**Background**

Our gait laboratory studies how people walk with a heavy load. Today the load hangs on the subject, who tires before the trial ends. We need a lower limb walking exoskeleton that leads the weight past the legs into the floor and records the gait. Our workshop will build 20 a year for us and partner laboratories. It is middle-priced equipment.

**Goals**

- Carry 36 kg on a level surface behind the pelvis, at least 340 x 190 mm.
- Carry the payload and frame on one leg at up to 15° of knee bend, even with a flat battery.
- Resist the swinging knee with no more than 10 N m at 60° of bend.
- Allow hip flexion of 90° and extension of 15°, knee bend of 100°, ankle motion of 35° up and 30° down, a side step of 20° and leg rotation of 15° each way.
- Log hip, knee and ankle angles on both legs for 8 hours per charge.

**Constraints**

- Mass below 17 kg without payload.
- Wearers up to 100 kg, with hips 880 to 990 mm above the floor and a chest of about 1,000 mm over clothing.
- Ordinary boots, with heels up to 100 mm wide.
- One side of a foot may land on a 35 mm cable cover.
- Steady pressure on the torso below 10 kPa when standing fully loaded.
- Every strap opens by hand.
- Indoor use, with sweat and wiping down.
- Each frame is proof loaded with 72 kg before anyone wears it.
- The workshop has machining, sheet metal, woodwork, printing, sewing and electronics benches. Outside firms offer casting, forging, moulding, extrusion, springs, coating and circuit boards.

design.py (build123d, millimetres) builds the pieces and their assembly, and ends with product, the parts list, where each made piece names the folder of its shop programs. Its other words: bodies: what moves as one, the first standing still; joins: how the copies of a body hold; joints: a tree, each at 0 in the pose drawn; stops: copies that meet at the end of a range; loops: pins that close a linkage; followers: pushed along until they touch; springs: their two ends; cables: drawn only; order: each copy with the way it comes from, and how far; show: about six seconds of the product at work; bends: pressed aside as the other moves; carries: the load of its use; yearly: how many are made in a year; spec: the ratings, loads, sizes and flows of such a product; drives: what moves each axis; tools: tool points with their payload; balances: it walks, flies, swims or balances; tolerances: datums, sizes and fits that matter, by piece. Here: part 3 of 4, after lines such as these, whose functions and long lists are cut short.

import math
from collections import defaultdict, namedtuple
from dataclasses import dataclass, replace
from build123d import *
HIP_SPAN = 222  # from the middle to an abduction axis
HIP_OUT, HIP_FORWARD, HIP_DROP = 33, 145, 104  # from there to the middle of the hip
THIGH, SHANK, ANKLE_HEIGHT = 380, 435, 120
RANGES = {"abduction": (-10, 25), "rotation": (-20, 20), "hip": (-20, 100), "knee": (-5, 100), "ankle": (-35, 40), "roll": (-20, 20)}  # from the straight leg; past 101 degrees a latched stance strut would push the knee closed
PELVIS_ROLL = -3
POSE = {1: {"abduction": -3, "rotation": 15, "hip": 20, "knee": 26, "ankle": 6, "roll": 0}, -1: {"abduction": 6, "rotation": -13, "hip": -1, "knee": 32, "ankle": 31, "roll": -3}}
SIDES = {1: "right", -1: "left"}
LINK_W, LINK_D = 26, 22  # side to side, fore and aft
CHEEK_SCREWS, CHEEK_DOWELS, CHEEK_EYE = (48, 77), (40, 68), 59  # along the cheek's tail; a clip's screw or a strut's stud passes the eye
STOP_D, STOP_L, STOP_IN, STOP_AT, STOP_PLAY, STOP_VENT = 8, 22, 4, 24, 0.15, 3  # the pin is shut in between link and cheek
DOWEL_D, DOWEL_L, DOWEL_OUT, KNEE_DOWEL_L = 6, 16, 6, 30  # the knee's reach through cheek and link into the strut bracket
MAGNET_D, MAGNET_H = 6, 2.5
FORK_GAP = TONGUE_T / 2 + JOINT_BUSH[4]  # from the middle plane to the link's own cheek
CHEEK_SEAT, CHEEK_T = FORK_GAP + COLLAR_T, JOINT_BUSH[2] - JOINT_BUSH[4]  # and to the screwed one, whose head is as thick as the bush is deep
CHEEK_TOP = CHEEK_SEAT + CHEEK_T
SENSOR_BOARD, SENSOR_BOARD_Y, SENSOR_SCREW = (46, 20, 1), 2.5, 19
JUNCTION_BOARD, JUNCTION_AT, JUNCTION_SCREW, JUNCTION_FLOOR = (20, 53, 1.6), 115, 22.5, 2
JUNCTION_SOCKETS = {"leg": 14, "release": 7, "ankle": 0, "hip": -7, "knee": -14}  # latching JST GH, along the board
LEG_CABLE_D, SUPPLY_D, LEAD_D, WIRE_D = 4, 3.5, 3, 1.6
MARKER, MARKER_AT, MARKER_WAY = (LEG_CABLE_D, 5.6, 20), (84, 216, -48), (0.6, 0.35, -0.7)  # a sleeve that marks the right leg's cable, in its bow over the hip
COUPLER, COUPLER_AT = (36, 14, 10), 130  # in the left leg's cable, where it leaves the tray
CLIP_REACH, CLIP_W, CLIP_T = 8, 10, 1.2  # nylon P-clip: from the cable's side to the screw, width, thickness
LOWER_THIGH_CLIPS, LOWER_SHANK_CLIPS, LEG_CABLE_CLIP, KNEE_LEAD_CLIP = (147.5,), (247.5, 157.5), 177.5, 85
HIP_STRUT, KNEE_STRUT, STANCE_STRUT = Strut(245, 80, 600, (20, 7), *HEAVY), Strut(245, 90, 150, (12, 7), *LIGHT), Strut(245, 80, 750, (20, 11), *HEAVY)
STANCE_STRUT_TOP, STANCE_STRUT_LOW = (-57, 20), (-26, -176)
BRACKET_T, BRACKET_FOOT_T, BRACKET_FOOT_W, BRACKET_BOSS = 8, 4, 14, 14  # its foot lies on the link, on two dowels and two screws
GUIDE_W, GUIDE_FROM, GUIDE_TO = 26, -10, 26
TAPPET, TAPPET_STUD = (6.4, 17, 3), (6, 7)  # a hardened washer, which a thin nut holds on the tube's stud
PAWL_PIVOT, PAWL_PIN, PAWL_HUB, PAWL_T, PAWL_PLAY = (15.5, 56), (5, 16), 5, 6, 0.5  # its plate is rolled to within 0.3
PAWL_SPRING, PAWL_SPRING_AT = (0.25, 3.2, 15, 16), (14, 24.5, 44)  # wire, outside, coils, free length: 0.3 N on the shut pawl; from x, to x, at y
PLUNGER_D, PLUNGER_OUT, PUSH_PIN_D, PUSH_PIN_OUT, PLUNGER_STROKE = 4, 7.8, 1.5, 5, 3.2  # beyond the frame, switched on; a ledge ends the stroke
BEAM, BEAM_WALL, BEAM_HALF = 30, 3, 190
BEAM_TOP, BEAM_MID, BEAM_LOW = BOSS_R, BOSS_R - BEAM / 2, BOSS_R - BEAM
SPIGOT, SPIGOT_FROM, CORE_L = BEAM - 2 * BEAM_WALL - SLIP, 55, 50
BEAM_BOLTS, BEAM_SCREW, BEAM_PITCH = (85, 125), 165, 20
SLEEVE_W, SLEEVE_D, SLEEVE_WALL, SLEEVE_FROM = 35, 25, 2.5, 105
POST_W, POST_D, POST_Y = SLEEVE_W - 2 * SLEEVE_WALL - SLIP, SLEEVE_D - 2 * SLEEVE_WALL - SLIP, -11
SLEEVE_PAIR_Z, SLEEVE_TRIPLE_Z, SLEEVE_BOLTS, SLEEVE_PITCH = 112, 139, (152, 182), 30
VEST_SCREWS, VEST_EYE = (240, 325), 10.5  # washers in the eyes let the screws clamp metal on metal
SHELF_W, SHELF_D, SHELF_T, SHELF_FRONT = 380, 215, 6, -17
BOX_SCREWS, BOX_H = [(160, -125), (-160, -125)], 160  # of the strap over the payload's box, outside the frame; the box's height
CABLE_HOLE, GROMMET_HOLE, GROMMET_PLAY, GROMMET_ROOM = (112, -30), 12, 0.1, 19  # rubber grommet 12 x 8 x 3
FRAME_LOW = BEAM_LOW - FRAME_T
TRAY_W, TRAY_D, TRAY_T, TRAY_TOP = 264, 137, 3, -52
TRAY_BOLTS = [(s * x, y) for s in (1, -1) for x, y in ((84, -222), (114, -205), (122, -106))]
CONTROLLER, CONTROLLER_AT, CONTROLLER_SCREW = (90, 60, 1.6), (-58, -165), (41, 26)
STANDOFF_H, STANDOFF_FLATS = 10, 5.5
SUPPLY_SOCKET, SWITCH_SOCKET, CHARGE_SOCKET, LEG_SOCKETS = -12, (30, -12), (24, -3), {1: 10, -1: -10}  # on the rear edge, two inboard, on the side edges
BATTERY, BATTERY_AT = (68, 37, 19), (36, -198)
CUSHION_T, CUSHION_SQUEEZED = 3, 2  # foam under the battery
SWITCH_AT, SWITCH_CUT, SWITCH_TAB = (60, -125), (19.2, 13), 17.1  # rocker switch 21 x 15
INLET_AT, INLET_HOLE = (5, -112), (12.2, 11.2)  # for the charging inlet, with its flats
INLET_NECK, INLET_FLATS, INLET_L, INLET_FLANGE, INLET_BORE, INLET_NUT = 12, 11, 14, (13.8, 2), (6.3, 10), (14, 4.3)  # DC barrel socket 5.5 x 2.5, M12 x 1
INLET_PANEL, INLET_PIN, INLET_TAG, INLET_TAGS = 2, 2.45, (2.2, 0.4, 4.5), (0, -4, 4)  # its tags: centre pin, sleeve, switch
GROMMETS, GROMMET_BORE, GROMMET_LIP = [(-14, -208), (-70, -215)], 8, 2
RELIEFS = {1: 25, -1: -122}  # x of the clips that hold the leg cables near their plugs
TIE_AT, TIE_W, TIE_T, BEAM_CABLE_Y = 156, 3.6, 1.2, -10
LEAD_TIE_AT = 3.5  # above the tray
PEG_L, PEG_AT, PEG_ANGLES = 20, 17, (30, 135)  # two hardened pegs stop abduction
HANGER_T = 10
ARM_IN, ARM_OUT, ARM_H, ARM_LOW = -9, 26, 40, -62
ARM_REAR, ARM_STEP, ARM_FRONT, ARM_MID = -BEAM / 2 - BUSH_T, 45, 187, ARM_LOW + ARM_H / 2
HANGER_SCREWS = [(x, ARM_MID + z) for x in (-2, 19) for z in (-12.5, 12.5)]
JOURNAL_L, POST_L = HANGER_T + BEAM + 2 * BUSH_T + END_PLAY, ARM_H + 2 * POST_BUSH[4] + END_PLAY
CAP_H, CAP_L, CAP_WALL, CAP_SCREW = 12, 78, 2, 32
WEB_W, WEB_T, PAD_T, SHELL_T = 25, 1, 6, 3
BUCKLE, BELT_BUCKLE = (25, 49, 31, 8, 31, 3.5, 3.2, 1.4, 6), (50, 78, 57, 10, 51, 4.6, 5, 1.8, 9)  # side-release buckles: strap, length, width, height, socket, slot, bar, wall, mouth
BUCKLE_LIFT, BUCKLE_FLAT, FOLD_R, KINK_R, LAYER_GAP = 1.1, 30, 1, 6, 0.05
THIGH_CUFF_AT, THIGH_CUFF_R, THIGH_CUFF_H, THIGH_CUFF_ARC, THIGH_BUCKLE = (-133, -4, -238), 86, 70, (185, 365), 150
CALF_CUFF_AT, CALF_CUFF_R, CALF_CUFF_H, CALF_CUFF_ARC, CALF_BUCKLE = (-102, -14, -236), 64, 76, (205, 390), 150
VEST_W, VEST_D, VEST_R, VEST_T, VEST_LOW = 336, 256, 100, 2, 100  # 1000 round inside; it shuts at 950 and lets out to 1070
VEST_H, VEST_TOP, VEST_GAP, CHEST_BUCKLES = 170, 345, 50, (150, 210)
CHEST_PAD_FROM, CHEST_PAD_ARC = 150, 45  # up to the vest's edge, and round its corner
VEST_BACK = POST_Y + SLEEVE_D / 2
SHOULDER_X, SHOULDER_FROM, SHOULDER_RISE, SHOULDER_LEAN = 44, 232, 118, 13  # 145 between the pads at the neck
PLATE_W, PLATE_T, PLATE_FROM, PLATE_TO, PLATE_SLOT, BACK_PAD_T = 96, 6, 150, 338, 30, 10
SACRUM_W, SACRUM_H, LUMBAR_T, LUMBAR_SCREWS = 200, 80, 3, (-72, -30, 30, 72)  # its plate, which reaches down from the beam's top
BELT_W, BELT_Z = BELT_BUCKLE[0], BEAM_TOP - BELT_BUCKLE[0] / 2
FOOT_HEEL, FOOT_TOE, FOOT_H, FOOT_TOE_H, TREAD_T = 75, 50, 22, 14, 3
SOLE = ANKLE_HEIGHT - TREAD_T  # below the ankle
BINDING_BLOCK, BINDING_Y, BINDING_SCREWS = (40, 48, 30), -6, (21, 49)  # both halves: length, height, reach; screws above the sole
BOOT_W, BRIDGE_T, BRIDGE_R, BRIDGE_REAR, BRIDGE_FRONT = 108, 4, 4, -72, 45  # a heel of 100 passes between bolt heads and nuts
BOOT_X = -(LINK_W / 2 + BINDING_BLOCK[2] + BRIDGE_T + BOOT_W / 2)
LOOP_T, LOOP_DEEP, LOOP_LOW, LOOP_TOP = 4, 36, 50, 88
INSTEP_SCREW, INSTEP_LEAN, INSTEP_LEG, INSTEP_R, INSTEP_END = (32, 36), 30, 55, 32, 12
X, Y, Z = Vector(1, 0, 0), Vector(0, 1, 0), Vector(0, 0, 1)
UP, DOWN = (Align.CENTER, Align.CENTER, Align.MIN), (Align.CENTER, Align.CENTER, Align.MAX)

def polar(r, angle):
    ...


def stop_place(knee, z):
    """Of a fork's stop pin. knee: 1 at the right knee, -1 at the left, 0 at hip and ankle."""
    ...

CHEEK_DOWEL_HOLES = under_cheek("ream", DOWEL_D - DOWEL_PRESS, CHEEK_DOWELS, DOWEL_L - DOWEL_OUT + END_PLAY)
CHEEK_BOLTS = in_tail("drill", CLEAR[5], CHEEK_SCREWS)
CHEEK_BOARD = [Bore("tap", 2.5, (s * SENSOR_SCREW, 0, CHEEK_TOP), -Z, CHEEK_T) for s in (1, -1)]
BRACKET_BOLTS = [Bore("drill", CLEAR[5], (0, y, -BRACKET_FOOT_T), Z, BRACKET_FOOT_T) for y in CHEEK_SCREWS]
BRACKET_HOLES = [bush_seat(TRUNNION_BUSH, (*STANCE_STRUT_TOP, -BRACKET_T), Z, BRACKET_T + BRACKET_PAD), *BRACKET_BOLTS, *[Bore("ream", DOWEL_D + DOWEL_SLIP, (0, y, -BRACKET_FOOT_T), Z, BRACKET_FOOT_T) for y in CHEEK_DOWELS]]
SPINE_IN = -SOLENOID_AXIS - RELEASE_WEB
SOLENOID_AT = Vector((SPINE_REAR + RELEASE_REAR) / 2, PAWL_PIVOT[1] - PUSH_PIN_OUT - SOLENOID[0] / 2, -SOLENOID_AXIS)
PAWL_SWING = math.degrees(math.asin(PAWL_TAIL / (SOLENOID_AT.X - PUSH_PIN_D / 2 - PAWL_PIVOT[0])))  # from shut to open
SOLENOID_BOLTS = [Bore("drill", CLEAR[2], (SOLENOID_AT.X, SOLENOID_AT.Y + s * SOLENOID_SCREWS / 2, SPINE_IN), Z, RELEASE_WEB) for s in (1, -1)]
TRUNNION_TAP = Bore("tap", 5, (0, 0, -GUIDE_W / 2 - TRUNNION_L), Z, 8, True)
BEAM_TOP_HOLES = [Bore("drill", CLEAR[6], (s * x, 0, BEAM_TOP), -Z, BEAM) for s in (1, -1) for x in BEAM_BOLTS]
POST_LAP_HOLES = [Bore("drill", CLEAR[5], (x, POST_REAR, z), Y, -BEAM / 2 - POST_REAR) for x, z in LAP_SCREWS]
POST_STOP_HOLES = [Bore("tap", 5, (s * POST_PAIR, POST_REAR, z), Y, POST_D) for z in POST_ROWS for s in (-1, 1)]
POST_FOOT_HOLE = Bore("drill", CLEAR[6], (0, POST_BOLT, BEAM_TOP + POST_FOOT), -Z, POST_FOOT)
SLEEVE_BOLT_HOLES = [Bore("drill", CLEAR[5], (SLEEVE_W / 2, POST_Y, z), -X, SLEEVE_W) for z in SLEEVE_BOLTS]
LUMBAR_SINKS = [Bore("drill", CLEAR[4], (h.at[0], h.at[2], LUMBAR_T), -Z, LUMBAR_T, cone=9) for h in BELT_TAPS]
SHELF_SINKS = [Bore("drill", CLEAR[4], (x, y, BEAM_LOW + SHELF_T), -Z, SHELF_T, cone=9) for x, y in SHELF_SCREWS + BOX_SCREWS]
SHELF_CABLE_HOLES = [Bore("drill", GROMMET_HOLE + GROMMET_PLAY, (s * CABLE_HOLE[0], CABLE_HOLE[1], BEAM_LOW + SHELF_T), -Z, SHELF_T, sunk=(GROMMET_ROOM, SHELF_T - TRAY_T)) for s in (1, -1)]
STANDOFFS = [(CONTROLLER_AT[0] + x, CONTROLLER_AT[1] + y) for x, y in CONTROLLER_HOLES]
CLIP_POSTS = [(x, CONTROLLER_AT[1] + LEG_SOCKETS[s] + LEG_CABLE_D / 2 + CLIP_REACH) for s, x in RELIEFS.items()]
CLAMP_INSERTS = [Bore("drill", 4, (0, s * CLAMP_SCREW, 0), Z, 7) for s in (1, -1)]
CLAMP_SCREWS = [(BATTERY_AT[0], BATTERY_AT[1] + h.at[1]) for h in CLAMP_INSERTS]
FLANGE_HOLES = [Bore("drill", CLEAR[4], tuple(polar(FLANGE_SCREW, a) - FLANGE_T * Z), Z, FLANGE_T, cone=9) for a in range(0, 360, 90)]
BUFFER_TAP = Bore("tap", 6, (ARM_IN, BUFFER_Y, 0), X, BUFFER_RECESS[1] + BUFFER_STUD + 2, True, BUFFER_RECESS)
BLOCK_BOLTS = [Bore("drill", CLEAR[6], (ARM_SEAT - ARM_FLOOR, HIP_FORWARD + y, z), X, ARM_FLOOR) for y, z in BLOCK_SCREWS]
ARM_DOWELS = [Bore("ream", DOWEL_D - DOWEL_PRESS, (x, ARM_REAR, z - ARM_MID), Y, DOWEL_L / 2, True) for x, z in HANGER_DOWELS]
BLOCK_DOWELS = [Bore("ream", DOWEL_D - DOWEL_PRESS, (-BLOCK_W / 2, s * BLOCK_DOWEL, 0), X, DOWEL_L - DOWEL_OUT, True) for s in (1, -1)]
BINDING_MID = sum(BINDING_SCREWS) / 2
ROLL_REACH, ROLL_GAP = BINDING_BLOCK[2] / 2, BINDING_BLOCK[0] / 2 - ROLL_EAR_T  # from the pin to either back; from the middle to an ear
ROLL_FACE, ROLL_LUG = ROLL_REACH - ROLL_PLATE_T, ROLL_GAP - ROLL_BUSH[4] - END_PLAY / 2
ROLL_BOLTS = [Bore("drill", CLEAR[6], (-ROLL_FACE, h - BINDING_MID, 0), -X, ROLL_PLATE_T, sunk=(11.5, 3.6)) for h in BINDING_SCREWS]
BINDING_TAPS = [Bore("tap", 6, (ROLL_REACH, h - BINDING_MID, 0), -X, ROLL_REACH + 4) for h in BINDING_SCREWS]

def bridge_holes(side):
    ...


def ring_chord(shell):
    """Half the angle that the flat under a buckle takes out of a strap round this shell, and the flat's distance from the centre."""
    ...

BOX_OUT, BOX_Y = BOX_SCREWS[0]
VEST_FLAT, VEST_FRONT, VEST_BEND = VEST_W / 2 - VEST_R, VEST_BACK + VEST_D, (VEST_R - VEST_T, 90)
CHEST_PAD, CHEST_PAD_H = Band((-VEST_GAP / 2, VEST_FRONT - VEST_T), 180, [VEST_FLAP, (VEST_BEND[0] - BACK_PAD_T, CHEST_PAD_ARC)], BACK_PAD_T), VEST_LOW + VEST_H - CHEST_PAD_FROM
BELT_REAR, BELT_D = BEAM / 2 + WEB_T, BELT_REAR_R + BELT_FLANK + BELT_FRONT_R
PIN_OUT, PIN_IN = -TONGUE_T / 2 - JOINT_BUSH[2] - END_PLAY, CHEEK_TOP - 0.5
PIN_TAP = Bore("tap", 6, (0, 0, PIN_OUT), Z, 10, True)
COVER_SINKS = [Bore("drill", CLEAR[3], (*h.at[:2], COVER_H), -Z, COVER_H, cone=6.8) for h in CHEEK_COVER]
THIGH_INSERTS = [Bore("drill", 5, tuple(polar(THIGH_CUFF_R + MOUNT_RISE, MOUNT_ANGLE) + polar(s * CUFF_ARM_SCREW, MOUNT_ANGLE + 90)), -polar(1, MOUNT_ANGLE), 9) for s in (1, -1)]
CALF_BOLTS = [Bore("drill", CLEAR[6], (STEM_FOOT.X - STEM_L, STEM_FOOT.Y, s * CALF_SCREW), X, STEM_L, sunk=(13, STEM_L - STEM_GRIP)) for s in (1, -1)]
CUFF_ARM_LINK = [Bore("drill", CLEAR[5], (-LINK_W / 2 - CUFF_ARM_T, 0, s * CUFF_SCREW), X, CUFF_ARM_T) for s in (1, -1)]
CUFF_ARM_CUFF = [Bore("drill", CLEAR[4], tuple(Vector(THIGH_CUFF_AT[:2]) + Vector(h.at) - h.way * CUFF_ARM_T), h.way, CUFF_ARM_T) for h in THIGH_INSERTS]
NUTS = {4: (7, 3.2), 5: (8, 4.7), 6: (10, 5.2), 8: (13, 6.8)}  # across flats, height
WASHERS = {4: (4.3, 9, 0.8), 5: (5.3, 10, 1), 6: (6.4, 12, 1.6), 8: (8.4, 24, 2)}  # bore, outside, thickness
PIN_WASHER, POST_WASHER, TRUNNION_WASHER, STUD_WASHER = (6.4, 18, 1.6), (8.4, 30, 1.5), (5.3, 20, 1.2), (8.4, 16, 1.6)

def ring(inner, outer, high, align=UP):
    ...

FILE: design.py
def make_buckle_socket(strap, _, width, high, length, slot, bar, wall, mouth):
    deep = length - 1.6 * bar - slot  # the pocket for the prongs
    with BuildPart() as socket:
        with BuildSketch():
            with Locations((-length / 2, 0)):
                RectangleRounded(length, width, 0.1 * width)
            with Locations((-mouth - 0.45 * (deep - mouth), 0)), GridLocations(0, 1.24 * width, 1, 2):  # finger bays
                Ellipse(0.42 * (deep - mouth), 0.27 * width, mode=Mode.SUBTRACT)
            with Locations((bar + slot / 2 - length, 0)):
                Rectangle(slot, strap + 1, mode=Mode.SUBTRACT)
        extrude(amount=high)
        with BuildSketch(Plane.XZ):
            Polygon((0, 0), (0, high), (-0.7 * deep, high), (-length, 0.72 * high), (-length, 0.28 * high), (-0.7 * deep, 0), align=None)
        extrude(amount=width, both=True, mode=Mode.INTERSECT)
        with Locations((-deep / 2, 0, high / 2)):
            Box(deep, 0.84 * width, high - 2 * wall, mode=Mode.SUBTRACT)
        with Locations((-mouth - 0.43 * (deep - mouth), 0, high / 2)):  # the windows at the sides
            Box(0.86 * (deep - mouth), width + 1, high - 2 * wall, mode=Mode.SUBTRACT)
    return socket.part


def make_buckle_plug(strap, length, width, high, socket, slot, bar, wall, mouth):
    tip, base, catch = socket - 1.6 * bar - slot - 1, length - socket, -mouth - 0.2
    arm, thick, belly = 0.42 * width - 0.2, 0.09 * width, -(mouth + tip) / 2
    prong = [(1, arm - thick), (1, arm), (catch, arm), (catch, width / 2), (belly, 0.47 * width), (-tip, 0.24 * width), (-tip, 0.17 * width), (belly, arm - thick)]
    with BuildPart() as plug:
        with BuildSketch(Plane.XZ):
            Polygon((0.1, 0), (base / 5, 0), (base, 0.3 * high), (base, 0.7 * high), (base / 5, high), (0.1, high), align=None)
        extrude(amount=width / 2, both=True)
        fillet(plug.edges().group_by(Axis.X)[-1].filter_by(Axis.Z), 0.1 * width)
        with BuildSketch(Plane.XY.offset(wall + 0.2)):  # two prongs, and the guide between them
            for s in (1, -1):
                Polygon(*[(x, s * y) for x, y in prong][::s], align=None)
            with Locations((1 - 0.42 * tip, 0)):
                Rectangle(0.84 * tip, 0.12 * width)
        extrude(amount=high - 2 * wall - 0.4)
        with Locations(*[(base - bar - slot / 2 - k * (bar + slot), 0) for k in (0, 1)]):  # the ladder lock
            Box(slot, strap + 1, 3 * high, mode=Mode.SUBTRACT)
    return plug.part


def make_clip(d):
    reach = d / 2 + CLIP_REACH
    with BuildPart() as clip:
        with BuildSketch(Plane.XZ):
            with Locations((-reach, d / 2 + CLIP_T)):
                Circle(d / 2 + CLIP_T)
            with Locations((-reach, 0)):
                Rectangle(reach + 5, 2 * CLIP_T, align=Align.MIN)
            with Locations((-reach, d / 2 + CLIP_T)):
                Circle(d / 2, mode=Mode.SUBTRACT)
        extrude(amount=CLIP_W / 2, both=True)
        Cylinder(2.2, 10, mode=Mode.SUBTRACT)
    return clip.part


def make_tie(width, high, cable_x, tail, lean):
    """A cable tie round a section of that width and height, whose top is z = 0, and a cable on top of it."""
    d = LEG_CABLE_D
    inside = [(-width / 2, -high), (width / 2, -high), (width / 2, 0), (cable_x + 0.4 * d, d + 0.1), (cable_x - 0.4 * d, d + 0.1), (-width / 2, 0)]
    with BuildPart() as tie:
        with BuildSketch(Plane.XZ):
            Polygon(*inside, align=None)
            offset(amount=TIE_T)
            Polygon(*inside, align=None, mode=Mode.SUBTRACT)
        extrude(amount=TIE_W / 2, both=True)
        with Locations((cable_x, 0, d + 0.4)):
            Box(6.4, 6.2, 4.6, align=UP)
        if tail:
            with Locations(Plane((cable_x, 0, d + 3), z_dir=lean)):
                Box(TIE_T, TIE_W, tail, align=UP)
    return tie.part


def make_lead_tie():  # round the battery's lead: a pull draws it against the grommet
    with BuildPart() as tie:
        with Locations((0, SUPPLY_D / 2 + 2.7, TIE_W / 2)):  # the head, and the slot that the tail locks in
            Box(5, 4.6, TIE_W + 2)
            Box(2.6, 4.6, TIE_W, mode=Mode.SUBTRACT)
        add(ring(SUPPLY_D, SUPPLY_D + 2 * TIE_T, TIE_W))
    return tie.part


def make_coupler():
    length, width, high = COUPLER
    with BuildPart() as coupler:
        with BuildSketch():
            RectangleRounded(width, high, 2)
        extrude(amount=2 * length / 3)
        with Locations((0, 0, 2 * length / 3)):  # the cable's sleeve
            Cone(high / 2 - 0.5, LEG_CABLE_D / 2 + 0.8, length / 3, align=UP)
        Cylinder(LEG_CABLE_D / 2, length, align=UP, mode=Mode.SUBTRACT)
    return coupler.part


def make_battery():
    with BuildPart() as pack:
        with BuildSketch(Plane.YZ), Locations((0, BATTERY[2] / 2)):
            RectangleRounded(*BATTERY[1:], 8)
        extrude(amount=BATTERY[0] / 2, both=True)
    return pack.part


def make_switch():
    with BuildPart() as switch:
        Box(21, 15, 2, align=UP)
        Box(19, 12.7, 11, align=DOWN)
        with GridLocations(7, 0, 2, 1):
            Box(0.8, 4.8, SWITCH_TAB, align=DOWN)
        with BuildSketch(Plane.XZ):
            Polygon((-8.3, 2), (8.3, 2), (8.3, 5.1), (0, 3.1), (-8.3, 3.1), align=None)
        extrude(amount=5, both=True)
    return switch.part


def make_inlet_body():
    with BuildPart() as body:
        Cylinder(INLET_NECK / 2, INLET_L, align=DOWN)
        Box(INLET_NECK, INLET_FLATS, 2 * INLET_L, mode=Mode.INTERSECT)
        Cylinder(INLET_FLANGE[0] / 2, INLET_FLANGE[1], align=UP)
        chamfer(body.edges().group_by(Axis.Z)[-1], 0.5)
        with Locations((0, 0, INLET_FLANGE[1])):
            Cylinder(INLET_BORE[0] / 2, INLET_BORE[1], align=DOWN, mode=Mode.SUBTRACT)
    return body.part


def make_inlet_contacts():
    with BuildPart() as metal:
        with Locations((0, 0, INLET_FLANGE[1] - INLET_BORE[1])):
            Cylinder(INLET_PIN / 2, INLET_BORE[1] - 1, align=UP)
        fillet(metal.edges().group_by(Axis.Z)[-1], 0.3 * INLET_PIN)
        with Locations(*[(0, y, -INLET_L) for y in INLET_TAGS]):
            Box(*INLET_TAG, align=DOWN)
            with Locations(Location((0, 0, -0.65 * INLET_TAG[2]), (90, 0, 0))):  # the wire's eye
                Cylinder(0.28 * INLET_TAG[0], 2, mode=Mode.SUBTRACT)
    return metal.part


def make_inlet_nut():
    with BuildPart() as nut:
        with BuildSketch(Plane.XY.offset(-INLET_PANEL)):
            RegularPolygon(INLET_NUT[0] / 2, 6, major_radius=False, rotation=30)
            Circle(INLET_NECK / 2 + 0.02, mode=Mode.SUBTRACT)
        extrude(amount=-INLET_NUT[1])
    return nut.part


def make_grommet():
    with BuildPart() as grommet:
        with Locations((0, 0, GROMMET_LIP / 2), (0, 0, -TRAY_T - GROMMET_LIP / 2)):
            Cylinder(GROMMET_HOLE / 2 + GROMMET_LIP, GROMMET_LIP)
        fillet(grommet.edges(), 0.4 * GROMMET_LIP)
        Cylinder(GROMMET_HOLE / 2, TRAY_T, align=DOWN)
        Cylinder(GROMMET_BORE / 2, 4 * TRAY_T, mode=Mode.SUBTRACT)
        fillet(grommet.edges().filter_by(GeomType.CIRCLE).filter_by(lambda e: abs(e.radius - GROMMET_BORE / 2) < 0.01), 0.2 * GROMMET_LIP)
    return grommet.part


BLACK, BRIGHT = "blackened steel", "stainless steel"
SCREWS = {
    "Spine screw": ("ISO7380", 5, 20, BLACK), "Spine bolt": ("ISO4762", 6, 50, BLACK), "Width screw": ("ISO4762", 5, 16, BRIGHT), "Beam bolt": ("ISO4762", 6, 40, BRIGHT), "Sleeve stop": ("ISO4762", 5, 12, BRIGHT),
    "Sleeve bolt": ("ISO4762", 5, 45, BRIGHT), "Vest screw": ("ISO7380", 5, 10, BLACK), "Sunk screw": ("ISO10642", 4, 12, BLACK),
    "Tray screw": ("ISO7380", 3, 8, BRIGHT), "Standoff screw": ("ISO7380", 3, 6, BRIGHT), "Retaining screw": ("ISO7380", 8, 16, BLACK), "Hanger screw": ("ISO7380", 6, 20, BLACK),
    "Block screw": ("ISO4762", 6, 25, BLACK), "Cap screw": ("ISO4762", 3, 10, BLACK), "Cheek screw": ("ISO7380", 5, 16, BLACK), "Sensor screw": ("ISO7380", 2.5, 6, BRIGHT),
    "Cover screw": ("ISO10642", 3, 12, BLACK), "Adjusting screw": ("ISO4762", 6, 40, BLACK), "Cuff arm screw": ("ISO7380", 5, 20, BLACK),
    "Thigh cuff screw": ("ISO7380", 4, 16, BLACK), "Calf cuff screw": ("ISO7380", 6, 40, BLACK), "Binding bolt": ("ISO7380", 6, 20, BLACK), "Heel screw": ("ISO7380", 5, 10, BRIGHT),
    "Strap screw": ("ISO7380", 5, 12, BLACK), "Clip screw": ("ISO7380", 4, 8, BRIGHT), "Junction screw": ("ISO7380", 3, 8, BLACK), "Tray bolt": ("ISO4017", 4, 45, BRIGHT),
    "Pin screw": ("ISO7380", 6, 10, BLACK), "Bracket screw": ("ISO7380", 5, 12, BRIGHT), "Long bracket screw": ("ISO7380", 5, 25, BRIGHT), "Long clip screw": ("ISO7380", 4, 16, BRIGHT),
    "Trunnion screw": ("ISO7380", 5, 8, BRIGHT), "Solenoid screw": ("ISO4762", 2, 4, BRIGHT),
}


PLACES, BODIES, JOINS, ORDER = defaultdict(list), defaultdict(list), [], []
JOINTS, STOPS, LOOPS, CABLES, FOLLOWERS, SPRINGS, BENDS, DRIVES = ([] for _ in range(8))


@dataclass
class Body:
    """What moves as one. Points and ways are given as on the right side."""

    name: str
    place: Location
    side: int = 1

    def point(self, *p):
        x, y, z = Vector(*p)
        return (self.place * Pos(self.side * x, y, z)).position

    def way(self, *v):
        return (self.point(*v) - self.place.position).normalized()

    def at(self, p=(0, 0, 0), z=Z, y=None):
        """The place of a piece whose origin lies at p, with its own z and y along these ways."""
        y = y or (Z if abs(Vector(z).Z) < 0.9 else Y)
        return Plane(self.point(p), x_dir=self.way(y).cross(self.way(z)), z_dir=self.way(z)).location


ROLL_AT = Vector(-LINK_W / 2 - ROLL_REACH, BINDING_Y, BINDING_MID - SOLE)  # from the ankle


def leg_places(side, pelvis):
    a = POSE[side]
    arm = pelvis * Pos(side * HIP_SPAN, 0, 0) * Rot(0, -side * a["abduction"], 0)
    knuckle = arm * Pos(side * HIP_OUT, HIP_FORWARD, -HIP_DROP) * Rot(0, 0, -side * a["rotation"])
    thigh = knuckle * Rot(a["hip"], 0, 0)
    shank = thigh * Pos(0, LINK_D, -THIGH) * Rot(-a["knee"], 0, 0)
    foot = shank * Pos(0, LINK_D, -SHANK) * Rot(a["ankle"], 0, 0)
    sole = foot * Pos(side * ROLL_AT.X, ROLL_AT.Y, ROLL_AT.Z) * Rot(0, -side * a["roll"], 0)
    return [Body(f"{SIDES[side]} {name}", place, side) for name, place in (("hip arm", arm), ("knuckle", knuckle), ("thigh", thigh), ("shank", shank), ("foot", foot), ("sole", sole))]


def pelvis_height():
    """The height at which the lowest corner of a tread meets the floor."""
    heights = []
    for *_, foot, sole in (leg_places(s, Rot(0, PELVIS_ROLL, 0)) for s in SIDES):
        heights += [foot.point(s * LINK_W / 2, y, -ANKLE_HEIGHT).Z for s in (1, -1) for y in (-FOOT_HEEL, FOOT_TOE)]
        heights += [sole.point(Vector(BOOT_X + s * (BOOT_W / 2 - BRIDGE_R), y, -ANKLE_HEIGHT) - ROLL_AT).Z for s in (1, -1) for y in (BRIDGE_REAR, BRIDGE_FRONT)]
    return -min(heights)


PELVIS = Body("pelvis", Pos(0, 0, pelvis_height()) * Rot(0, PELVIS_ROLL, 0))


def axis_of(place, v=Z):
    return (place * Pos(v)).position - place.position


def seats(place, holes, lift=0):
    """Where the heads of screws in these holes of a placed piece bear."""
    return [place * Plane(Vector(h.at) + h.way * (h.sunk[1] - lift), z_dir=-h.way).location for h in holes]


def copy_of(piece, body, place):
    PLACES[piece].append(place)
    BODIES[body.name].append(f"{piece}-{len(PLACES[piece])}")
    return BODIES[body.name][-1]


def put(steps, names, way=None, travel=70, **words):
    steps.append({"put": list(names), **({"from": list(way), "travel": travel} if way else {}), **words})


def fit(steps, piece, body, *places, way=Z, travel=70, join=None, **words):
    """Adds copies of a piece to a body and to the order of assembly; each comes in along its own way. Gives the last one's name."""
    batches = defaultdict(list)
    for place in places:
        name = copy_of(piece, body, place)
        batches[way and tuple(round(v, 5) for v in axis_of(place, way))].append(name)
        if join:
            JOINS.append([name, *join])
    for along, names in batches.items():
        put(steps, names, along, travel, **words)
    return name


def mount(steps, name, group, way, travel=80):
    """Brings in what was built aside."""
    steps.append({"group": name, "steps": group})
    put(steps, ["@" + name], way, travel)


def from_pose(side, **angles):
    return {f"{SIDES[side]} {kind}": angle - POSE[side][kind] for kind, angle in angles.items()}


def hinge(kind, on, moves, axis, stop):
    """A free joint through the moving body's origin."""
    angle, name = POSE[moves.side][kind], f"{SIDES[moves.side]} {kind}"
    ends = [a - angle for a in RANGES[kind]]
    held = {"holds_by": "load", "lifted": True}  # the wearer's leg moves and holds it, and lifts the foot off the floor to do so
    JOINTS.append({"name": name, "type": "hinge", "on": on.name, "moves": moves.name, "at": list(moves.place.position), "axis": list(axis), "range": ends, **held})
    STOPS.extend({"joint": name, "at": end, "between": list(stop)} for end in ends)


def fit_bushes(steps, piece, body, housing, place, length):
    fit(steps, piece, body, *[place * Plane(s * length / 2 * Z, z_dir=s * Z).location for s in (1, -1)], join=(housing, "press"))


def retain(steps, body, end, washer="Retaining washer", thick=WASHERS[8][2], screw="Retaining screw"):
    fit(steps, washer, body, end, travel=12)
    fit(steps, screw, body, end * Pos(0, 0, thick), travel=25)


def fit_buckle(steps, body, place, piece="Buckle", size=BUCKLE):
    """A shut buckle over the origin, on a strap that lies on z = 0, with its plug toward +x. Gives the socket's name."""
    place = place * Pos(size[4] - size[1] / 2, 0, BUCKLE_LIFT)
    halves = [copy_of(f"{piece} {half}", body, place) for half in ("socket", "plug")]
    put(steps, halves, axis_of(place))
    return halves[0]


def build_tray():
    steps, p = [], PELVIS
    tray = fit(steps, "Tray", p, p.place, way=None)
    fit(steps, "Grommet", p, *[p.at((*at, TRAY_TOP)) for at in GROMMETS], join=(tray, "snap"))  # pinched together to go in
    fit(steps, "Lead tie", p, *[p.at((*at, TRAY_TOP + LEAD_TIE_AT), Z, -Y) for at in GROMMETS], way=None, in_place="tied")
    fit(steps, "Main switch", p, p.at((*SWITCH_AT, TRAY_TOP - TRAY_T), -Z), join=(tray, "snap"))
    place = p.at((*INLET_AT, TRAY_TOP - TRAY_T), -Z)
    put(steps, [copy_of(piece, p, place) for piece in ("Inlet body", "Inlet contacts")], p.way(-Z), 30)
    fit(steps, "Inlet nut", p, place * Pos(0, 0, INLET_PANEL - TRAY_T), way=-Z, travel=30)
    fit(steps, "Standoff", p, *[p.at((*at, TRAY_TOP)) for at in STANDOFFS + CLIP_POSTS])
    fit(steps, "Battery cushion", p, p.at((*BATTERY_AT, TRAY_TOP)), join=(tray, "glue"))
    fit(steps, "Battery", p, p.at((*BATTERY_AT, TRAY_TOP + CUSHION_SQUEEZED)))
    group, place = [], p.at((*BATTERY_AT, TRAY_TOP))
    clamp = fit(group, "Battery clamp", p, place, way=None)
    fit(group, "Clamp insert", p, *seats(place, CLAMP_INSERTS), join=(clamp, "press"))
    mount(steps, "battery clamp", group, p.way(Z))
    fit(steps, "Tray screw", p, *[p.at((*at, TRAY_TOP - TRAY_T), -Z) for at in STANDOFFS + CLIP_POSTS + CLAMP_SCREWS])
    top = TRAY_TOP + STANDOFF_H
    fit(steps, "Controller board", p, p.at((*CONTROLLER_AT, top)))
    fit(steps, "Cable clip", p, *[p.at((*at, top), Z, -X) for at in CLIP_POSTS])
    fit(steps, "Standoff screw", p, *[p.at((*at, top + thick)) for places, thick in ((STANDOFFS, CONTROLLER[2]), (CLIP_POSTS, 2 * CLIP_T)) for at in places])
    fit(steps, "Tray bolt", p, *[p.at((*at, TRAY_TOP - TRAY_T), -Z) for at in TRAY_BOLTS])
    for z in (TRAY_TOP, FRAME_LOW - NUTS[4][1]):
        fit(steps, "Small nut", p, *[p.at((*at, z)) for at in TRAY_BOLTS])
    return steps


def build_vest():
    steps, p = [], PELVIS
    vest = fit(steps, "Vest", p, p.place, way=None)
    fronts = [Plane(p.point(0, VEST_FRONT, z), x_dir=p.way(X), z_dir=p.way(Y)).location for z in CHEST_BUCKLES]
    for s in SIDES:
        lean, root = Z.rotate(Axis.Y, s * SHOULDER_LEAN), Vector(s * SHOULDER_X, VEST_FRONT, SHOULDER_FROM)
        fronts.append(Plane(p.point(root + lean * VEST_FLAT), x_dir=p.way(lean), z_dir=p.way(Y)).location)
    for front in fronts:
        socket = fit_buckle(steps, p, front)
        tab = fit(steps, "Chest tab", p, front * Plane((0, 0, 0), x_dir=-X, z_dir=Y).location, way=None, in_place="threaded", join=(vest, "sew"))
        JOINS.append([tab, socket, "sew"])
    fit(steps, "Chest strap", p, *[front * Plane.XZ.location for front in fronts[: len(CHEST_BUCKLES)]], way=None, in_place="threaded", join=(vest, "sew"))
    for front in fronts[len(CHEST_BUCKLES) :]:
        arch = front * Plane((SHOULDER_RISE - VEST_FLAT, 0, -VEST_D / 2), x_dir=-Z, z_dir=-Y).location
        strap = fit(steps, "Shoulder strap", p, arch, way=None, in_place="threaded", join=(vest, "sew"))
        fit(steps, "Shoulder pad", p, arch, way=-Y, travel=20, join=(strap, "glue"))
    pad = p.at((0, 0, CHEST_PAD_FROM + CHEST_PAD_H / 2))
    fit(steps, "Chest pad", p, pad, pad * Rot(0, 180, 0), way=-Y, travel=20, join=(vest, "glue"))
    plate = fit(steps, "Back plate", p, p.at((0, VEST_BACK + VEST_T, 0), Y))
    for k in range(VEST_T // WASHERS[5][2]):
        fit(steps, "Sleeve washer", p, *[p.at((0, VEST_BACK + VEST_T - k * WASHERS[5][2], z), -Y) for z in VEST_SCREWS])
    fit(steps, "Spine sleeve", p, p.place, way=-Y)
    fit(steps, "Vest screw", p, *[p.at((0, VEST_BACK - SLEEVE_WALL, z), -Y) for z in VEST_SCREWS])
    fit(steps, "Back pad", p, p.at((0, VEST_BACK + VEST_T + PLATE_T, 0), Y), join=(plate, "glue"))
    return steps


def fit_belt(steps):
    """The hip belt is clamped between the lumbar plate and the frame."""
    p, group = PELVIS, []
    place = p.at((0, 0, BELT_Z), Z, -X)
    socket = fit_buckle(group, p, place * Plane((BELT_REAR + BELT_D, 0, 0), x_dir=-Y, z_dir=X).location, "Belt buckle", BELT_BUCKLE)
    belt = fit(group, "Hip belt", p, place, way=None, in_place="threaded", join=(socket, "sew"))
    fit(group, "Belt pad", p, place, place * Rot(180, 0, 0), way=Y, travel=20, join=(belt, "glue"))
    mount(steps, "hip belt", group, p.way(Y))
    place = p.at((0, BELT_REAR, 0), Y)
    plate = fit(steps, "Lumbar plate", p, place)
    fit(steps, "Sunk screw", p, *seats(place, LUMBAR_SINKS))
    fit(steps, "Lumbar pad", p, place * Pos(0, 0, LUMBAR_T), join=(plate, "glue"))


def build_pelvis():
    steps, p = ORDER, PELVIS
    beam = fit(steps, "Beam", p, p.place, way=None)
    fit(steps, "Beam core", p, p.place, way=X, travel=BEAM_HALF + CORE_L)
    fit(steps, "Spine post", p, p.place, way=-Y)
    fit(steps, "Spine screw", p, *seats(p.place, POST_LAP_HOLES))
    ends = {}
    for s in SIDES:
        group, place = [], p.at((s * HIP_SPAN, 0, 0), -s * Y)
        ends[s] = fit(group, "Beam end", p, place, way=None)
        fit_bushes(group, "Bush", p, ends[s], place, BEAM)
        mount(steps, f"{SIDES[s]} beam end", group, p.way(s * X), BEAM_HALF)
    fit(steps, "Shelf frame", p, p.place, way=-Z)
    fit(steps, "Beam washer", p, *seats(p.place, BEAM_TOP_HOLES))
    fit(steps, "Beam bolt", p, *seats(p.place, BEAM_TOP_HOLES, WASHERS[6][2]))
    fit(steps, "Spine bolt", p, *seats(p.place, [POST_FOOT_HOLE]))
    fit(steps, "Width screw", p, *[p.at((s * BEAM_SCREW, -BEAM / 2, BEAM_MID), -Y) for s in SIDES])
    shelf = fit(steps, "Shelf", p, p.place, way=-Y, travel=240)
    fit(steps, "Grommet", p, *[p.at((*h.at[:2], BEAM_LOW + TRAY_T)) for h in SHELF_CABLE_HOLES], join=(shelf, "snap"))
    fit(steps, "Sunk screw", p, *seats(p.place, SHELF_SINKS))
    socket = fit_buckle(steps, p, p.at((0, BOX_Y, BEAM_LOW + SHELF_T + BOX_H)))
    for piece, way, join in (("Box tab", Y, (socket, "sew")), ("Box strap", -Y, None)):
        fit(steps, piece, p, p.at((0, BOX_Y, 0), way), way=None, in_place="threaded", join=join)
    fit(steps, "Small washer", p, *[p.at((*at, BEAM_LOW - WEB_T), -Z) for at in BOX_SCREWS])
    fit(steps, "Small nut", p, *[p.at((*at, BEAM_LOW - WEB_T - WASHERS[4][2]), -Z) for at in BOX_SCREWS])
    mount(steps, "tray", build_tray(), p.way(-Z))
    fit_belt(steps)
    fit(steps, "Sleeve stop", p, *seats(p.place, POST_STOP_HOLES[:1]))
    mount(steps, "vest", build_vest(), p.way(Z), 120)
    washer = WASHERS[5][2]
    fit(steps, "Sleeve washer", p, *[p.at((s * SLEEVE_W / 2, POST_Y, z), s * X) for s in (1, -1) for z in SLEEVE_BOLTS])
    fit(steps, "Sleeve bolt", p, *seats(p.place, SLEEVE_BOLT_HOLES, washer))
    fit(steps, "Sleeve nut", p, *[p.at((-SLEEVE_W / 2 - washer, POST_Y, z), -X) for z in SLEEVE_BOLTS])
    for s, tie in ((1, "Long beam tie"), (-1, "Beam tie")):
        fit(steps, tie, p, p.at((s * TIE_AT, 0, BEAM_TOP), Z, -X), way=None, in_place="tied", join=(beam, "tie"))
    return ends


def build_hip(arm, beam_end):
    """Hanger, pin, arm and block, hung on the beam's end. Gives the block's name."""
    steps, s = [], arm.side
    bar = arm.at((0, 0, ARM_MID), s * Z)
    hip_arm = fit(steps, "Hip arm", arm, bar, way=None)
    group, place = [], arm.at((HIP_OUT, HIP_FORWARD, ARM_MID), Z, s * Y)
    block = fit(group, "Hip block", arm, place, way=None)
    fit_bushes(group, "Post bush", arm, block, place, ARM_H)
    fit(group, "Dowel", arm, *seats(place, BLOCK_DOWELS, DOWEL_OUT - DOWEL_L), join=(block, "press"))
    mount(steps, f"{SIDES[s]} hip block", group, arm.way(X))
    fit(steps, "Block screw", arm, *seats(bar, BLOCK_BOLTS))
    BENDS.append([fit(steps, "Abduction buffer", arm, *seats(bar, [BUFFER_TAP])), beam_end])
    fit(steps, "Dowel", arm, *seats(bar, ARM_DOWELS, -DOWEL_L / 2), join=(hip_arm, "press"))
    hanger = fit(steps, "Hip hanger", arm, arm.at((0, ARM_REAR - HANGER_T / 2, 0), -s * Y), way=s * Z)
    fit(steps, "Hanger screw", arm, *[arm.at((x, ARM_REAR - HANGER_T, z), -Y) for x, z in HANGER_SCREWS])
    peg = fit(steps, "Stop peg", arm, *[arm.at((p.X, ARM_REAR - HANGER_T, p.Y), Y) for p in (polar(PEG_AT, a) for a in PEG_ANGLES)], way=-Z, join=(hanger, "press"))
    place = arm.at((0, ARM_REAR - HANGER_T, 0), Y)
    fit(steps, "Abduction pin", arm, place, way=-Z)
    fit(steps, "Sunk screw", arm, *seats(place, FLANGE_HOLES))
    mount(ORDER, f"{SIDES[s]} hip", steps, arm.way(-Y), 260)
    retain(ORDER, arm, place * Pos(0, 0, JOURNAL_L))
    hinge("abduction", PELVIS, arm, -s * arm.way(Y), (peg, beam_end))
    return block


def build_joint(steps, name, link, fork, place, tongue, tongue_name, bracket=0):
    """Closes a fork over the tongue that is already there. place: the fork's, with z toward the wearer; bracket: the side of that z where a strut bracket follows. Gives the stop pin's name."""
    inward = axis_of(place)
    axle = fit(steps, "Joint pin", tongue, place, join=(tongue_name, "press"), travel=40)
    fit(steps, "Magnet", tongue, place * Pos(0, 0, PIN_IN - MAGNET_H), join=(axle, "glue"))
    group = []
    bar = fit(group, link, fork, place, way=None)
    fit(group, "Joint bush", fork, place * Pos(0, 0, -FORK_GAP), join=(bar, "press"))
    if bracket:
        fit(group, "Knee dowel", fork, *[place * Plane((0, y, bracket * (LINK_W / 2 + BRACKET_FOOT_T - KNEE_DOWEL_L)), z_dir=bracket * Z).location for y in CHEEK_DOWELS], join=(bar, "press"))
    else:
        fit(group, "Dowel", fork, *seats(place, CHEEK_DOWEL_HOLES, -CHEEK_DOWEL_HOLES[0].depth), join=(bar, "press"))
    stop = fit(group, "Stop pin", fork, place * Pos(*stop_place(bracket, -FORK_GAP - STOP_IN)), join=(bar, "press"))
    mount(steps, f"{name} fork", group, -inward, 40)
    group = []
    cheek = fit(group, "Cheek", fork, place, way=None)
    fit(group, "Joint bush", fork, place * Plane(CHEEK_SEAT * Z, z_dir=-Z).location, join=(cheek, "press"))
    mount(steps, f"{name} cheek", group, inward, 30)
    if bracket <= 0:
        fit(steps, "Cheek screw", fork, *seats(place, CHEEK_BOLTS))
    retain(steps, tongue, seats(place, [PIN_TAP])[0], "Pin washer", PIN_WASHER[2], "Pin screw")  # keeps dirt out of the outer bush
    face = place * Pos(0, 0, CHEEK_TOP)
    fit(steps, "Sensor board", fork, face)
    fit(steps, "Sensor screw", fork, *seats(place, CHEEK_BOARD, SENSOR_BOARD[2]))
    fit(steps, "Sensor cover", fork, face)
    fit(steps, "Cover screw", fork, *seats(face, COVER_SINKS))
    return stop


def fit_clips(steps, body, piece, points, face, toward=Y, screw="Clip screw"):
    """P-clips on a face of a link, with the cable toward one edge."""
    places = [Plane(body.point(p), x_dir=body.way(-toward), z_dir=body.way(face)).location for p in points]
    fit(steps, piece, body, *places)
    fit(steps, "Small washer", body, *[place * Pos(0, 0, 2 * CLIP_T) for place in places])
    fit(steps, screw, body, *[place * Pos(0, 0, 2 * CLIP_T + WASHERS[4][2]) for place in places])


def fit_bracket(steps, thigh):
    """On the left of the knee. On the right leg that is the inner side, where its screws hold the cheek too."""
    group, place = [], thigh.at((-thigh.side * LINK_W / 2, LINK_D, -THIGH), thigh.side * X)
    bracket = fit(group, "Strut bracket", thigh, place, way=None)
    fit(group, "Bush", thigh, *seats(place, BRACKET_HOLES[:1]), join=(bracket, "press"))
    mount(steps, f"{SIDES[thigh.side]} strut bracket", group, axis_of(place, -Z), 30)
    fit(steps, "Long bracket screw" if thigh.side > 0 else "Bracket screw", thigh, *seats(place, BRACKET_BOLTS))


def dress_cuff(steps, kind, body, place, cuff, radius, buckle_angle):
    fit(steps, f"{kind} pad", body, place, way=Y, travel=20, join=(cuff, "glue"))
    turned = place * Rot(0, 0, buckle_angle)
    socket = fit_buckle(steps, body, turned * Plane((ring_chord(radius)[1], 0, 0), x_dir=-Y, z_dir=X).location)
    strap = fit(steps, f"{kind} strap", body, turned, way=None, in_place="threaded", join=(cuff, "tie"))  # it runs through the shell's keepers
    JOINS.append([strap, socket, "sew"])
    return strap

def fit_cuffs(thigh, shank):
    place = thigh.at((0, 0, THIGH_CUFF_AT[2]), thigh.side * Z)
    fit(ORDER, "Cuff arm", thigh, place, way=-Y)
    fit(ORDER, "Cuff arm screw", thigh, *seats(place, CUFF_ARM_LINK), travel=30)
    group, centre = [], thigh.at(THIGH_CUFF_AT, thigh.side * Z)
    cuff = fit(group, "Thigh cuff", thigh, centre, way=None)
    fit(group, "Small insert", thigh, *seats(centre, THIGH_INSERTS), join=(cuff, "press"))
    dress_cuff(group, "Thigh", thigh, centre, cuff, THIGH_CUFF_R, THIGH_BUCKLE)
    mount(ORDER, f"{SIDES[thigh.side]} thigh cuff", group, thigh.way(Y), 120)
    fit(ORDER, "Thigh cuff screw", thigh, *seats(place, CUFF_ARM_CUFF))
    centre = shank.at(CALF_CUFF_AT, shank.side * Z)
    cuff = fit(ORDER, "Calf cuff", shank, centre, way=-X, travel=30)
    fit(ORDER, "Cuff washer", shank, *seats(centre, CALF_BOLTS), travel=20)
    fit(ORDER, "Calf cuff screw", shank, *seats(centre, CALF_BOLTS, WASHERS[6][2]), travel=55)
    strap = dress_cuff(ORDER, "Calf", shank, centre, cuff, CALF_CUFF_R, CALF_BUCKLE)
    fit(ORDER, "Shin pad", shank, centre, way=-Y, travel=20, join=(strap, "glue"))


def build_binding(steps, foot, sole):
    """The hinge on the ground foot, and the stirrup on it. Gives the two pieces that stop the roll."""
    s, hand = foot.side, SIDES[foot.side].capitalize()
    fixed, rolling = (body.at(at, s * Y) for body, at in ((foot, ROLL_AT), (sole, (0, 0, 0))))
    fork = fit(steps, "Binding fork", foot, fixed, way=X)
    fit(steps, "Binding bolt", foot, *seats(fixed, ROLL_BOLTS))
    group = []
    block = fit(group, "Binding block", sole, rolling, way=None)
    fit_bushes(group, "Roll bush", sole, block, rolling, 2 * ROLL_LUG)
    mount(steps, f"{SIDES[s]} binding block", group, foot.way(-X), 40)
    fit(steps, "Roll pin", foot, fixed * Pos(0, 0, -BINDING_BLOCK[0] / 2), join=(fork, "press"))
    place = sole.at(Vector(BOOT_X, 0, -SOLE) - ROLL_AT)
    group, holes = [], bridge_holes(s)
    bridge = fit(group, f"{hand} sole bridge", sole, place, way=None)
    fit(group, "Clinch nut", sole, *[place * Plane(Vector(h.at) + h.way * BRIDGE_T, z_dir=h.way).location for h in holes], travel=20, join=(bridge, "press"))
    mount(steps, f"{SIDES[s]} sole bridge", group, sole.way(-X))
    fit(steps, "Binding bolt", sole, *seats(rolling, BINDING_TAPS, BRIDGE_T))
    fit(steps, "Bridge tread", sole, place * Pos(0, 0, -TREAD_T), way=-Z, join=(bridge, "glue"))
    fit(steps, f"{hand} heel loop", sole, place, travel=90)
    fit(steps, "Heel screw", sole, *seats(place, [h for h in holes if h.at[1:] != INSTEP_SCREW], LOOP_T))
    up, anchor = Z.rotate(Axis.X, -INSTEP_LEAN), place * Pos(0, *INSTEP_SCREW)
    socket = fit_buckle(steps, sole, anchor * Plane(up * (INSTEP_LEG + INSTEP_R), x_dir=s * X, z_dir=up).location)
    for piece, t, join in (("Instep tab", -s, (socket, "sew")), ("Instep strap", s, None)):
        fit(steps, piece, sole, anchor * Plane((0, 0, 0), x_dir=t * X, z_dir=(t * X).cross(up)).location, way=None, in_place="threaded", join=join)
    anchors = [h for h in holes if h.at[1:] == INSTEP_SCREW]
    fit(steps, "Strap washer", sole, *seats(place, anchors, LOOP_T + WEB_T), travel=12)
    fit(steps, "Strap screw", sole, *seats(place, anchors, LOOP_T + WEB_T + WASHERS[5][2]), travel=20)
    return block, fork


def strut_ball(strut, side, body, at):
    return body.point(side * (LINK_W / 2 + strut.spacer[1] + strut.rise), *at)


def fit_stud(piece, strut, side, body, at, stud):
    """Lays a spacer on one side of a link, at y and z. Gives the name of the stud on it, which comes with its strut."""
    place = body.at((side * LINK_W / 2, *at), side * X)
    fit(ORDER, f"{piece} spacer", body, place, travel=20)
    return copy_of(f"{piece} {stud}", body, place * Pos(0, 0, strut.spacer[1]))


def strut_joints(name, strut, top, swings, tube, rod, low, a, b, across, spare=0):
    JOINTS.append({"name": f"{name} swing", "type": "hinge", "on": top.name, "moves": swings.name, "at": list(a), "axis": list(across)})  # a ball stays in one plane
    JOINTS.append({"name": f"{name} stroke", "type": "slide", "on": tube.name, "moves": rod.name, "at": list(b), "axis": list((b - a).normalized()), "range": [spare - strut.stroke, spare]})
    LOOPS.append({"between": [rod.name, low.name], "at": list(b), "axis": list(across)})


def fit_strut(name, piece, strut, side, *ends):
    """A gas strut on one side of a leg, between two ends, each a body, y and z on it, and the stud there."""
    (top, *_), (low, *_) = ends
    a, b = (strut_ball(strut, side, body, at) for body, at, _ in ends)
    along, across = (b - a).normalized(), top.way(side * X)
    tube, rod = Body(f"{name} tube", None), Body(f"{name} rod", None)
    parts = [fit_stud(piece, strut, side, *end) for end in ends]
    parts += [copy_of(f"{piece} tube", tube, Plane(a, x_dir=along, z_dir=across).location), copy_of(f"{piece} rod", rod, Plane(b, x_dir=-along, z_dir=across).location)]
    put(ORDER, parts, across, 50)  # the studs are screwed in first; the strut, pressed in a few millimetres by a spring compressor, snaps on where it is longest
    strut_joints(name, strut, top, tube, tube, rod, low, a, b, across, strut.length - (b - a).length)


def tappet_at(knee):
    """How far up the release head the tappet of the free stance strut stands at this bend."""
    span = (Vector(STANCE_STRUT_LOW).rotate(Axis.Z, -knee) - Vector(STANCE_STRUT_TOP)).length
    return STANCE_STRUT.length - STANCE_STRUT.end + TAPPET[2] - span


def build_release(side, head):
    """The head with its pawl, which the solenoid holds open. Gives the steps."""
    name = SIDES[side]
    steps, pawl, plunger = [], Body(f"{name} pawl", head.place * Pos(*PAWL_PIVOT) * Rot(0, 0, PAWL_SWING)), Body(f"{name} plunger", None)
    block = fit(steps, "Release head", head, head.place, way=None)
    fit(steps, "Guide liner", head, head.at((0, GUIDE_FROM, 0), Y), way=-Z, join=(block, "press"))
    near, far, y = PAWL_SPRING_AT
    spring = fit(steps, "Pawl spring", head, head.at((near, y, 0), X), way=-Z, travel=30)
    catch = copy_of("Pawl", pawl, pawl.place)
    put(steps, [catch], head.way(-X), 30)
    fit(steps, "Pawl pin", head, head.at((*PAWL_PIVOT, SPINE_IN)), travel=30, join=(block, "press"))
    place = head.at(SOLENOID_AT, Z, X)
    frame, coil, core = (copy_of(f"Solenoid {part}", body, place) for part, body in (("frame", head), ("coil", head), ("plunger", plunger)))
    put(steps, [frame, coil, core], head.way(X), 30)
    fit(steps, "Solenoid screw", head, *seats(head.place, SOLENOID_BOLTS), travel=20)
    JOINTS.append({"name": f"{name} release", "type": "slide", "on": head.name, "moves": plunger.name, "at": list(place.position), "axis": list(head.way(Y)), "range": [-PLUNGER_STROKE, 0], "after": from_pose(side, knee=5)})
    JOINTS.append({"name": pawl.name, "type": "hinge", "on": head.name, "moves": pawl.name, "at": list(pawl.place.position), "axis": list(head.way(Z)), "range": [-PAWL_SWING, 0]})
    FOLLOWERS.append({"joint": pawl.name, "between": [catch, core], "toward": -1})
    SPRINGS.append({"copy": spring, "from": [pawl.name, list(head.point(near, y, 0))], "to": [head.name, list(head.point(far, y, 0))]})
    DRIVES.append({"joint": f"{name} release", "by": [frame, core], "rated": 0.6, "peak": 4, "speed": 150})
    return steps


def fit_stance_strut(name, thigh, top_at, shank):
    """On the left of the knee. In swing its tube slides up through the release head; in stance the pawl stops it there. Gives the head."""
    strut, side, knee = STANCE_STRUT, -thigh.side, POSE[thigh.side]["knee"]
    a, b = strut_ball(strut, side, thigh, top_at), strut_ball(strut, side, shank, STANCE_STRUT_LOW)
    up, across = (a - b).normalized(), thigh.way(side * X)
    head, tube, rod = Body(f"{name} release head", Plane(a, x_dir=up.cross(across), z_dir=across).location), Body(f"{name} stance strut tube", None), Body(f"{name} stance strut rod", None)
    group, end = [], head.at((0, tappet_at(knee) - TAPPET[2], 0), Y)
    stud = fit_stud("Stance strut", strut, side, shank, STANCE_STRUT_LOW, "stud")
    put(group, [stud, copy_of("Stance strut tube", tube, Plane(b + up * strut.length, x_dir=-up, z_dir=across).location), copy_of("Stance strut rod", rod, Plane(b, x_dir=up, z_dir=across).location)])
    retain(group, tube, end, "Tappet", TAPPET[2], "Tappet nut")
    mount(group, f"{name} release head", build_release(thigh.side, head), up, 100)
    mount(ORDER, f"{name} stance strut", group, across, 35)
    retain(ORDER, head, seats(head.place, [TRUNNION_TAP])[0], "Trunnion washer", TRUNNION_WASHER[2], "Trunnion screw")
    strut_joints(f"{name} stance strut", strut, thigh, head, tube, rod, shank, a, b, across)
    JOINTS[-1]["holds_by"] = "load"  # its gas keeps the free strut at its full length
    reach = [tappet_at(angle) - tappet_at(knee) for angle in range(RANGES["knee"][0], RANGES["knee"][1] + 1)]
    JOINTS.insert(-1, {"name": f"{name} stance strut slip", "type": "slide", "on": head.name, "moves": tube.name, "at": list(a), "axis": list(up), "range": [min(reach) - 0.5, max(reach) + 0.5]})
    return head


def cable(d, finish, *legs):
    """A cable through stations, each a point and a heading; a leg is a body and its stations."""
    CABLES.append({"d": d, "finish": finish, "through": [[body.name, list(body.point(p)), list(body.way(way))] for body, *stations in legs for p, way in stations]})


BOARD_TOP = TRAY_TOP + STANDOFF_H + CONTROLLER[2]
PLUG_Z = BOARD_TOP + 3.5  # the middle of a JST XH plug that lies on the controller


def lay_supply():
    (out_x, out_y), (in_x, in_y) = GROMMETS
    low, high, mid = TRAY_TOP - TRAY_T - GROMMET_LIP, TRAY_TOP + LEAD_TIE_AT + TIE_W, TRAY_TOP + BATTERY[2] - 3
    loop = [((15, -175, -100), (0, 0.3, -1)), ((-25, -190, -122), (-1, -0.4, 0)), ((-70, -212, -88), (-0.1, -0.15, 1))]
    cable(SUPPLY_D, "black rubber", (PELVIS, ((BATTERY_AT[0] - BATTERY[0] / 2, out_y, mid), -X), ((out_x, out_y, high), -Z), ((out_x, out_y, low), -Z), *loop, ((in_x, in_y, low), Z), ((in_x, in_y, high), Z), ((CONTROLLER_AT[0] + SUPPLY_SOCKET, CONTROLLER_AT[1] - CONTROLLER[1] / 2, PLUG_Z), Y)))
    x, y = Vector(CONTROLLER_AT) + Vector(SWITCH_SOCKET), Vector(SWITCH_AT)
    plug, over = Vector(CONTROLLER_AT) + Vector(CHARGE_SOCKET), FRAME_LOW - 5
    for s, finish, tag in ((1, "red plastic", INLET_TAGS[0]), (-1, "black plastic", INLET_TAGS[1])):
        inlet = Vector(INLET_AT) + tag * Y
        cable(WIRE_D, finish, (PELVIS, ((plug.X - s * 1.25, plug.Y, BOARD_TOP + 7), Z), ((plug.X + 8 - s * 2, plug.Y + 12, over), (2, 3, 0)), ((inlet.X - 8, inlet.Y - 12, over), (2, 3, 0)), ((inlet.X, inlet.Y, TRAY_TOP - TRAY_T + INLET_L + INLET_TAG[2]), -Z)))
        cable(WIRE_D, finish, (PELVIS, ((x.X + s * 1.25, x.Y, BOARD_TOP + 7), Z), ((x.X + 14 + s * 2, x.Y + 8 - s * 2, over), (5, 3, 0)), ((y.X - 12 + s * 4, y.Y - 8 - s * 2, over), (5, 3, 0)), ((y.X + s * 3.5, y.Y, TRAY_TOP - TRAY_T + SWITCH_TAB), -Z)))


def lay_leg_cable(arm, thigh):
    s, r = arm.side, LEG_CABLE_D / 2
    x, y = s * CONTROLLER_AT[0] + CONTROLLER[0] / 2, CONTROLLER_AT[1] + LEG_SOCKETS[s]
    pelvis, z = Body("pelvis", PELVIS.place, s), TRAY_TOP + STANDOFF_H + CLIP_T + r
    relief, coupled = [((s * RELIEFS[s] + k * CLIP_W / 2, y, z), X) for k in (-1, 1)], [((COUPLER_AT + k * COUPLER[0], y, z), X) for k in (0, 1)]
    slack = [((100, -152, -36), (1, 0.2, 0)), ((136, -112, -32), Y)] if s > 0 else [*coupled, ((250, -170, -54), (1, 0.2, 0)), ((318, -128, -24), (0.1, 0.8, 0.6)), ((285, -90, -6), (-1, 0.3, -0.1)), ((190, -70, -26), (-1, 0.2, -0.1))]
    hole = [((CABLE_HOLE[0] + 12, CABLE_HOLE[1] - 24, -38), (-0.5, 0.8, 0)), ((*CABLE_HOLE, FRAME_LOW - 1), Z), ((*CABLE_HOLE, BEAM_LOW + SHELF_T + 1), Z)]
    beam = [((132, -21, BEAM_TOP), (0.8, 0.45, 0.4)), ((TIE_AT, BEAM_CABLE_Y, BEAM_TOP + r), X), ((HIP_SPAN - 10, BEAM_CABLE_Y + 6, BEAM_TOP + 6), (1, 0.4, 0))]
    over = ARM_LOW + ARM_H + CAP_H + r
    marked = [(Vector(MARKER_AT) + Vector(MARKER_WAY).normalized() * k * MARKER[2] / 2, MARKER_WAY) for k in (-1, 1)]
    if s > 0:
        fit(ORDER, "Cable marker", arm, arm.at(*marked[0]), way=None, in_place="threaded")
    else:
        fit(ORDER, "Cable coupler", PELVIS, pelvis.at(*coupled[0]), way=None, in_place="threaded")
    cap = [((HIP_OUT - 2, 65, 6), (0.1, 1, -0.3)), ((HIP_OUT, HIP_FORWARD - 25, over + 1), Y), ((HIP_OUT, HIP_FORWARD, over), Y), ((HIP_OUT + 8, HIP_FORWARD + 45, over - 2), (0.5, 0.8, -0.2)), *marked, ((111, 232, -88), (0.35, 0.1, -0.95))]
    face, front, clip = LINK_W / 2 + CLIP_T + r, LINK_D + CLIP_REACH + r, LEG_CABLE_CLIP - THIGH
    socket = JUNCTION_AT + JUNCTION_SOCKETS["leg"] - THIGH
    down = [((48, 74, -116), (-0.3, -0.45, -0.85)), ((face, front, clip + CLIP_W), -Z), ((face, front, clip - CLIP_W), -Z), ((39, LINK_D + 3, socket + 15), -Z), ((JUNCTION_PLUG, LINK_D, socket), -X)]
    cable(LEG_CABLE_D, "white plastic", (pelvis, ((x, y, PLUG_Z), X), *relief, *slack, *hole, *beam), (arm, *cap), (thigh, *down))


JUNCTION_PLUG = LINK_W / 2 + JUNCTION_FLOOR + JUNCTION_BOARD[2] + 7
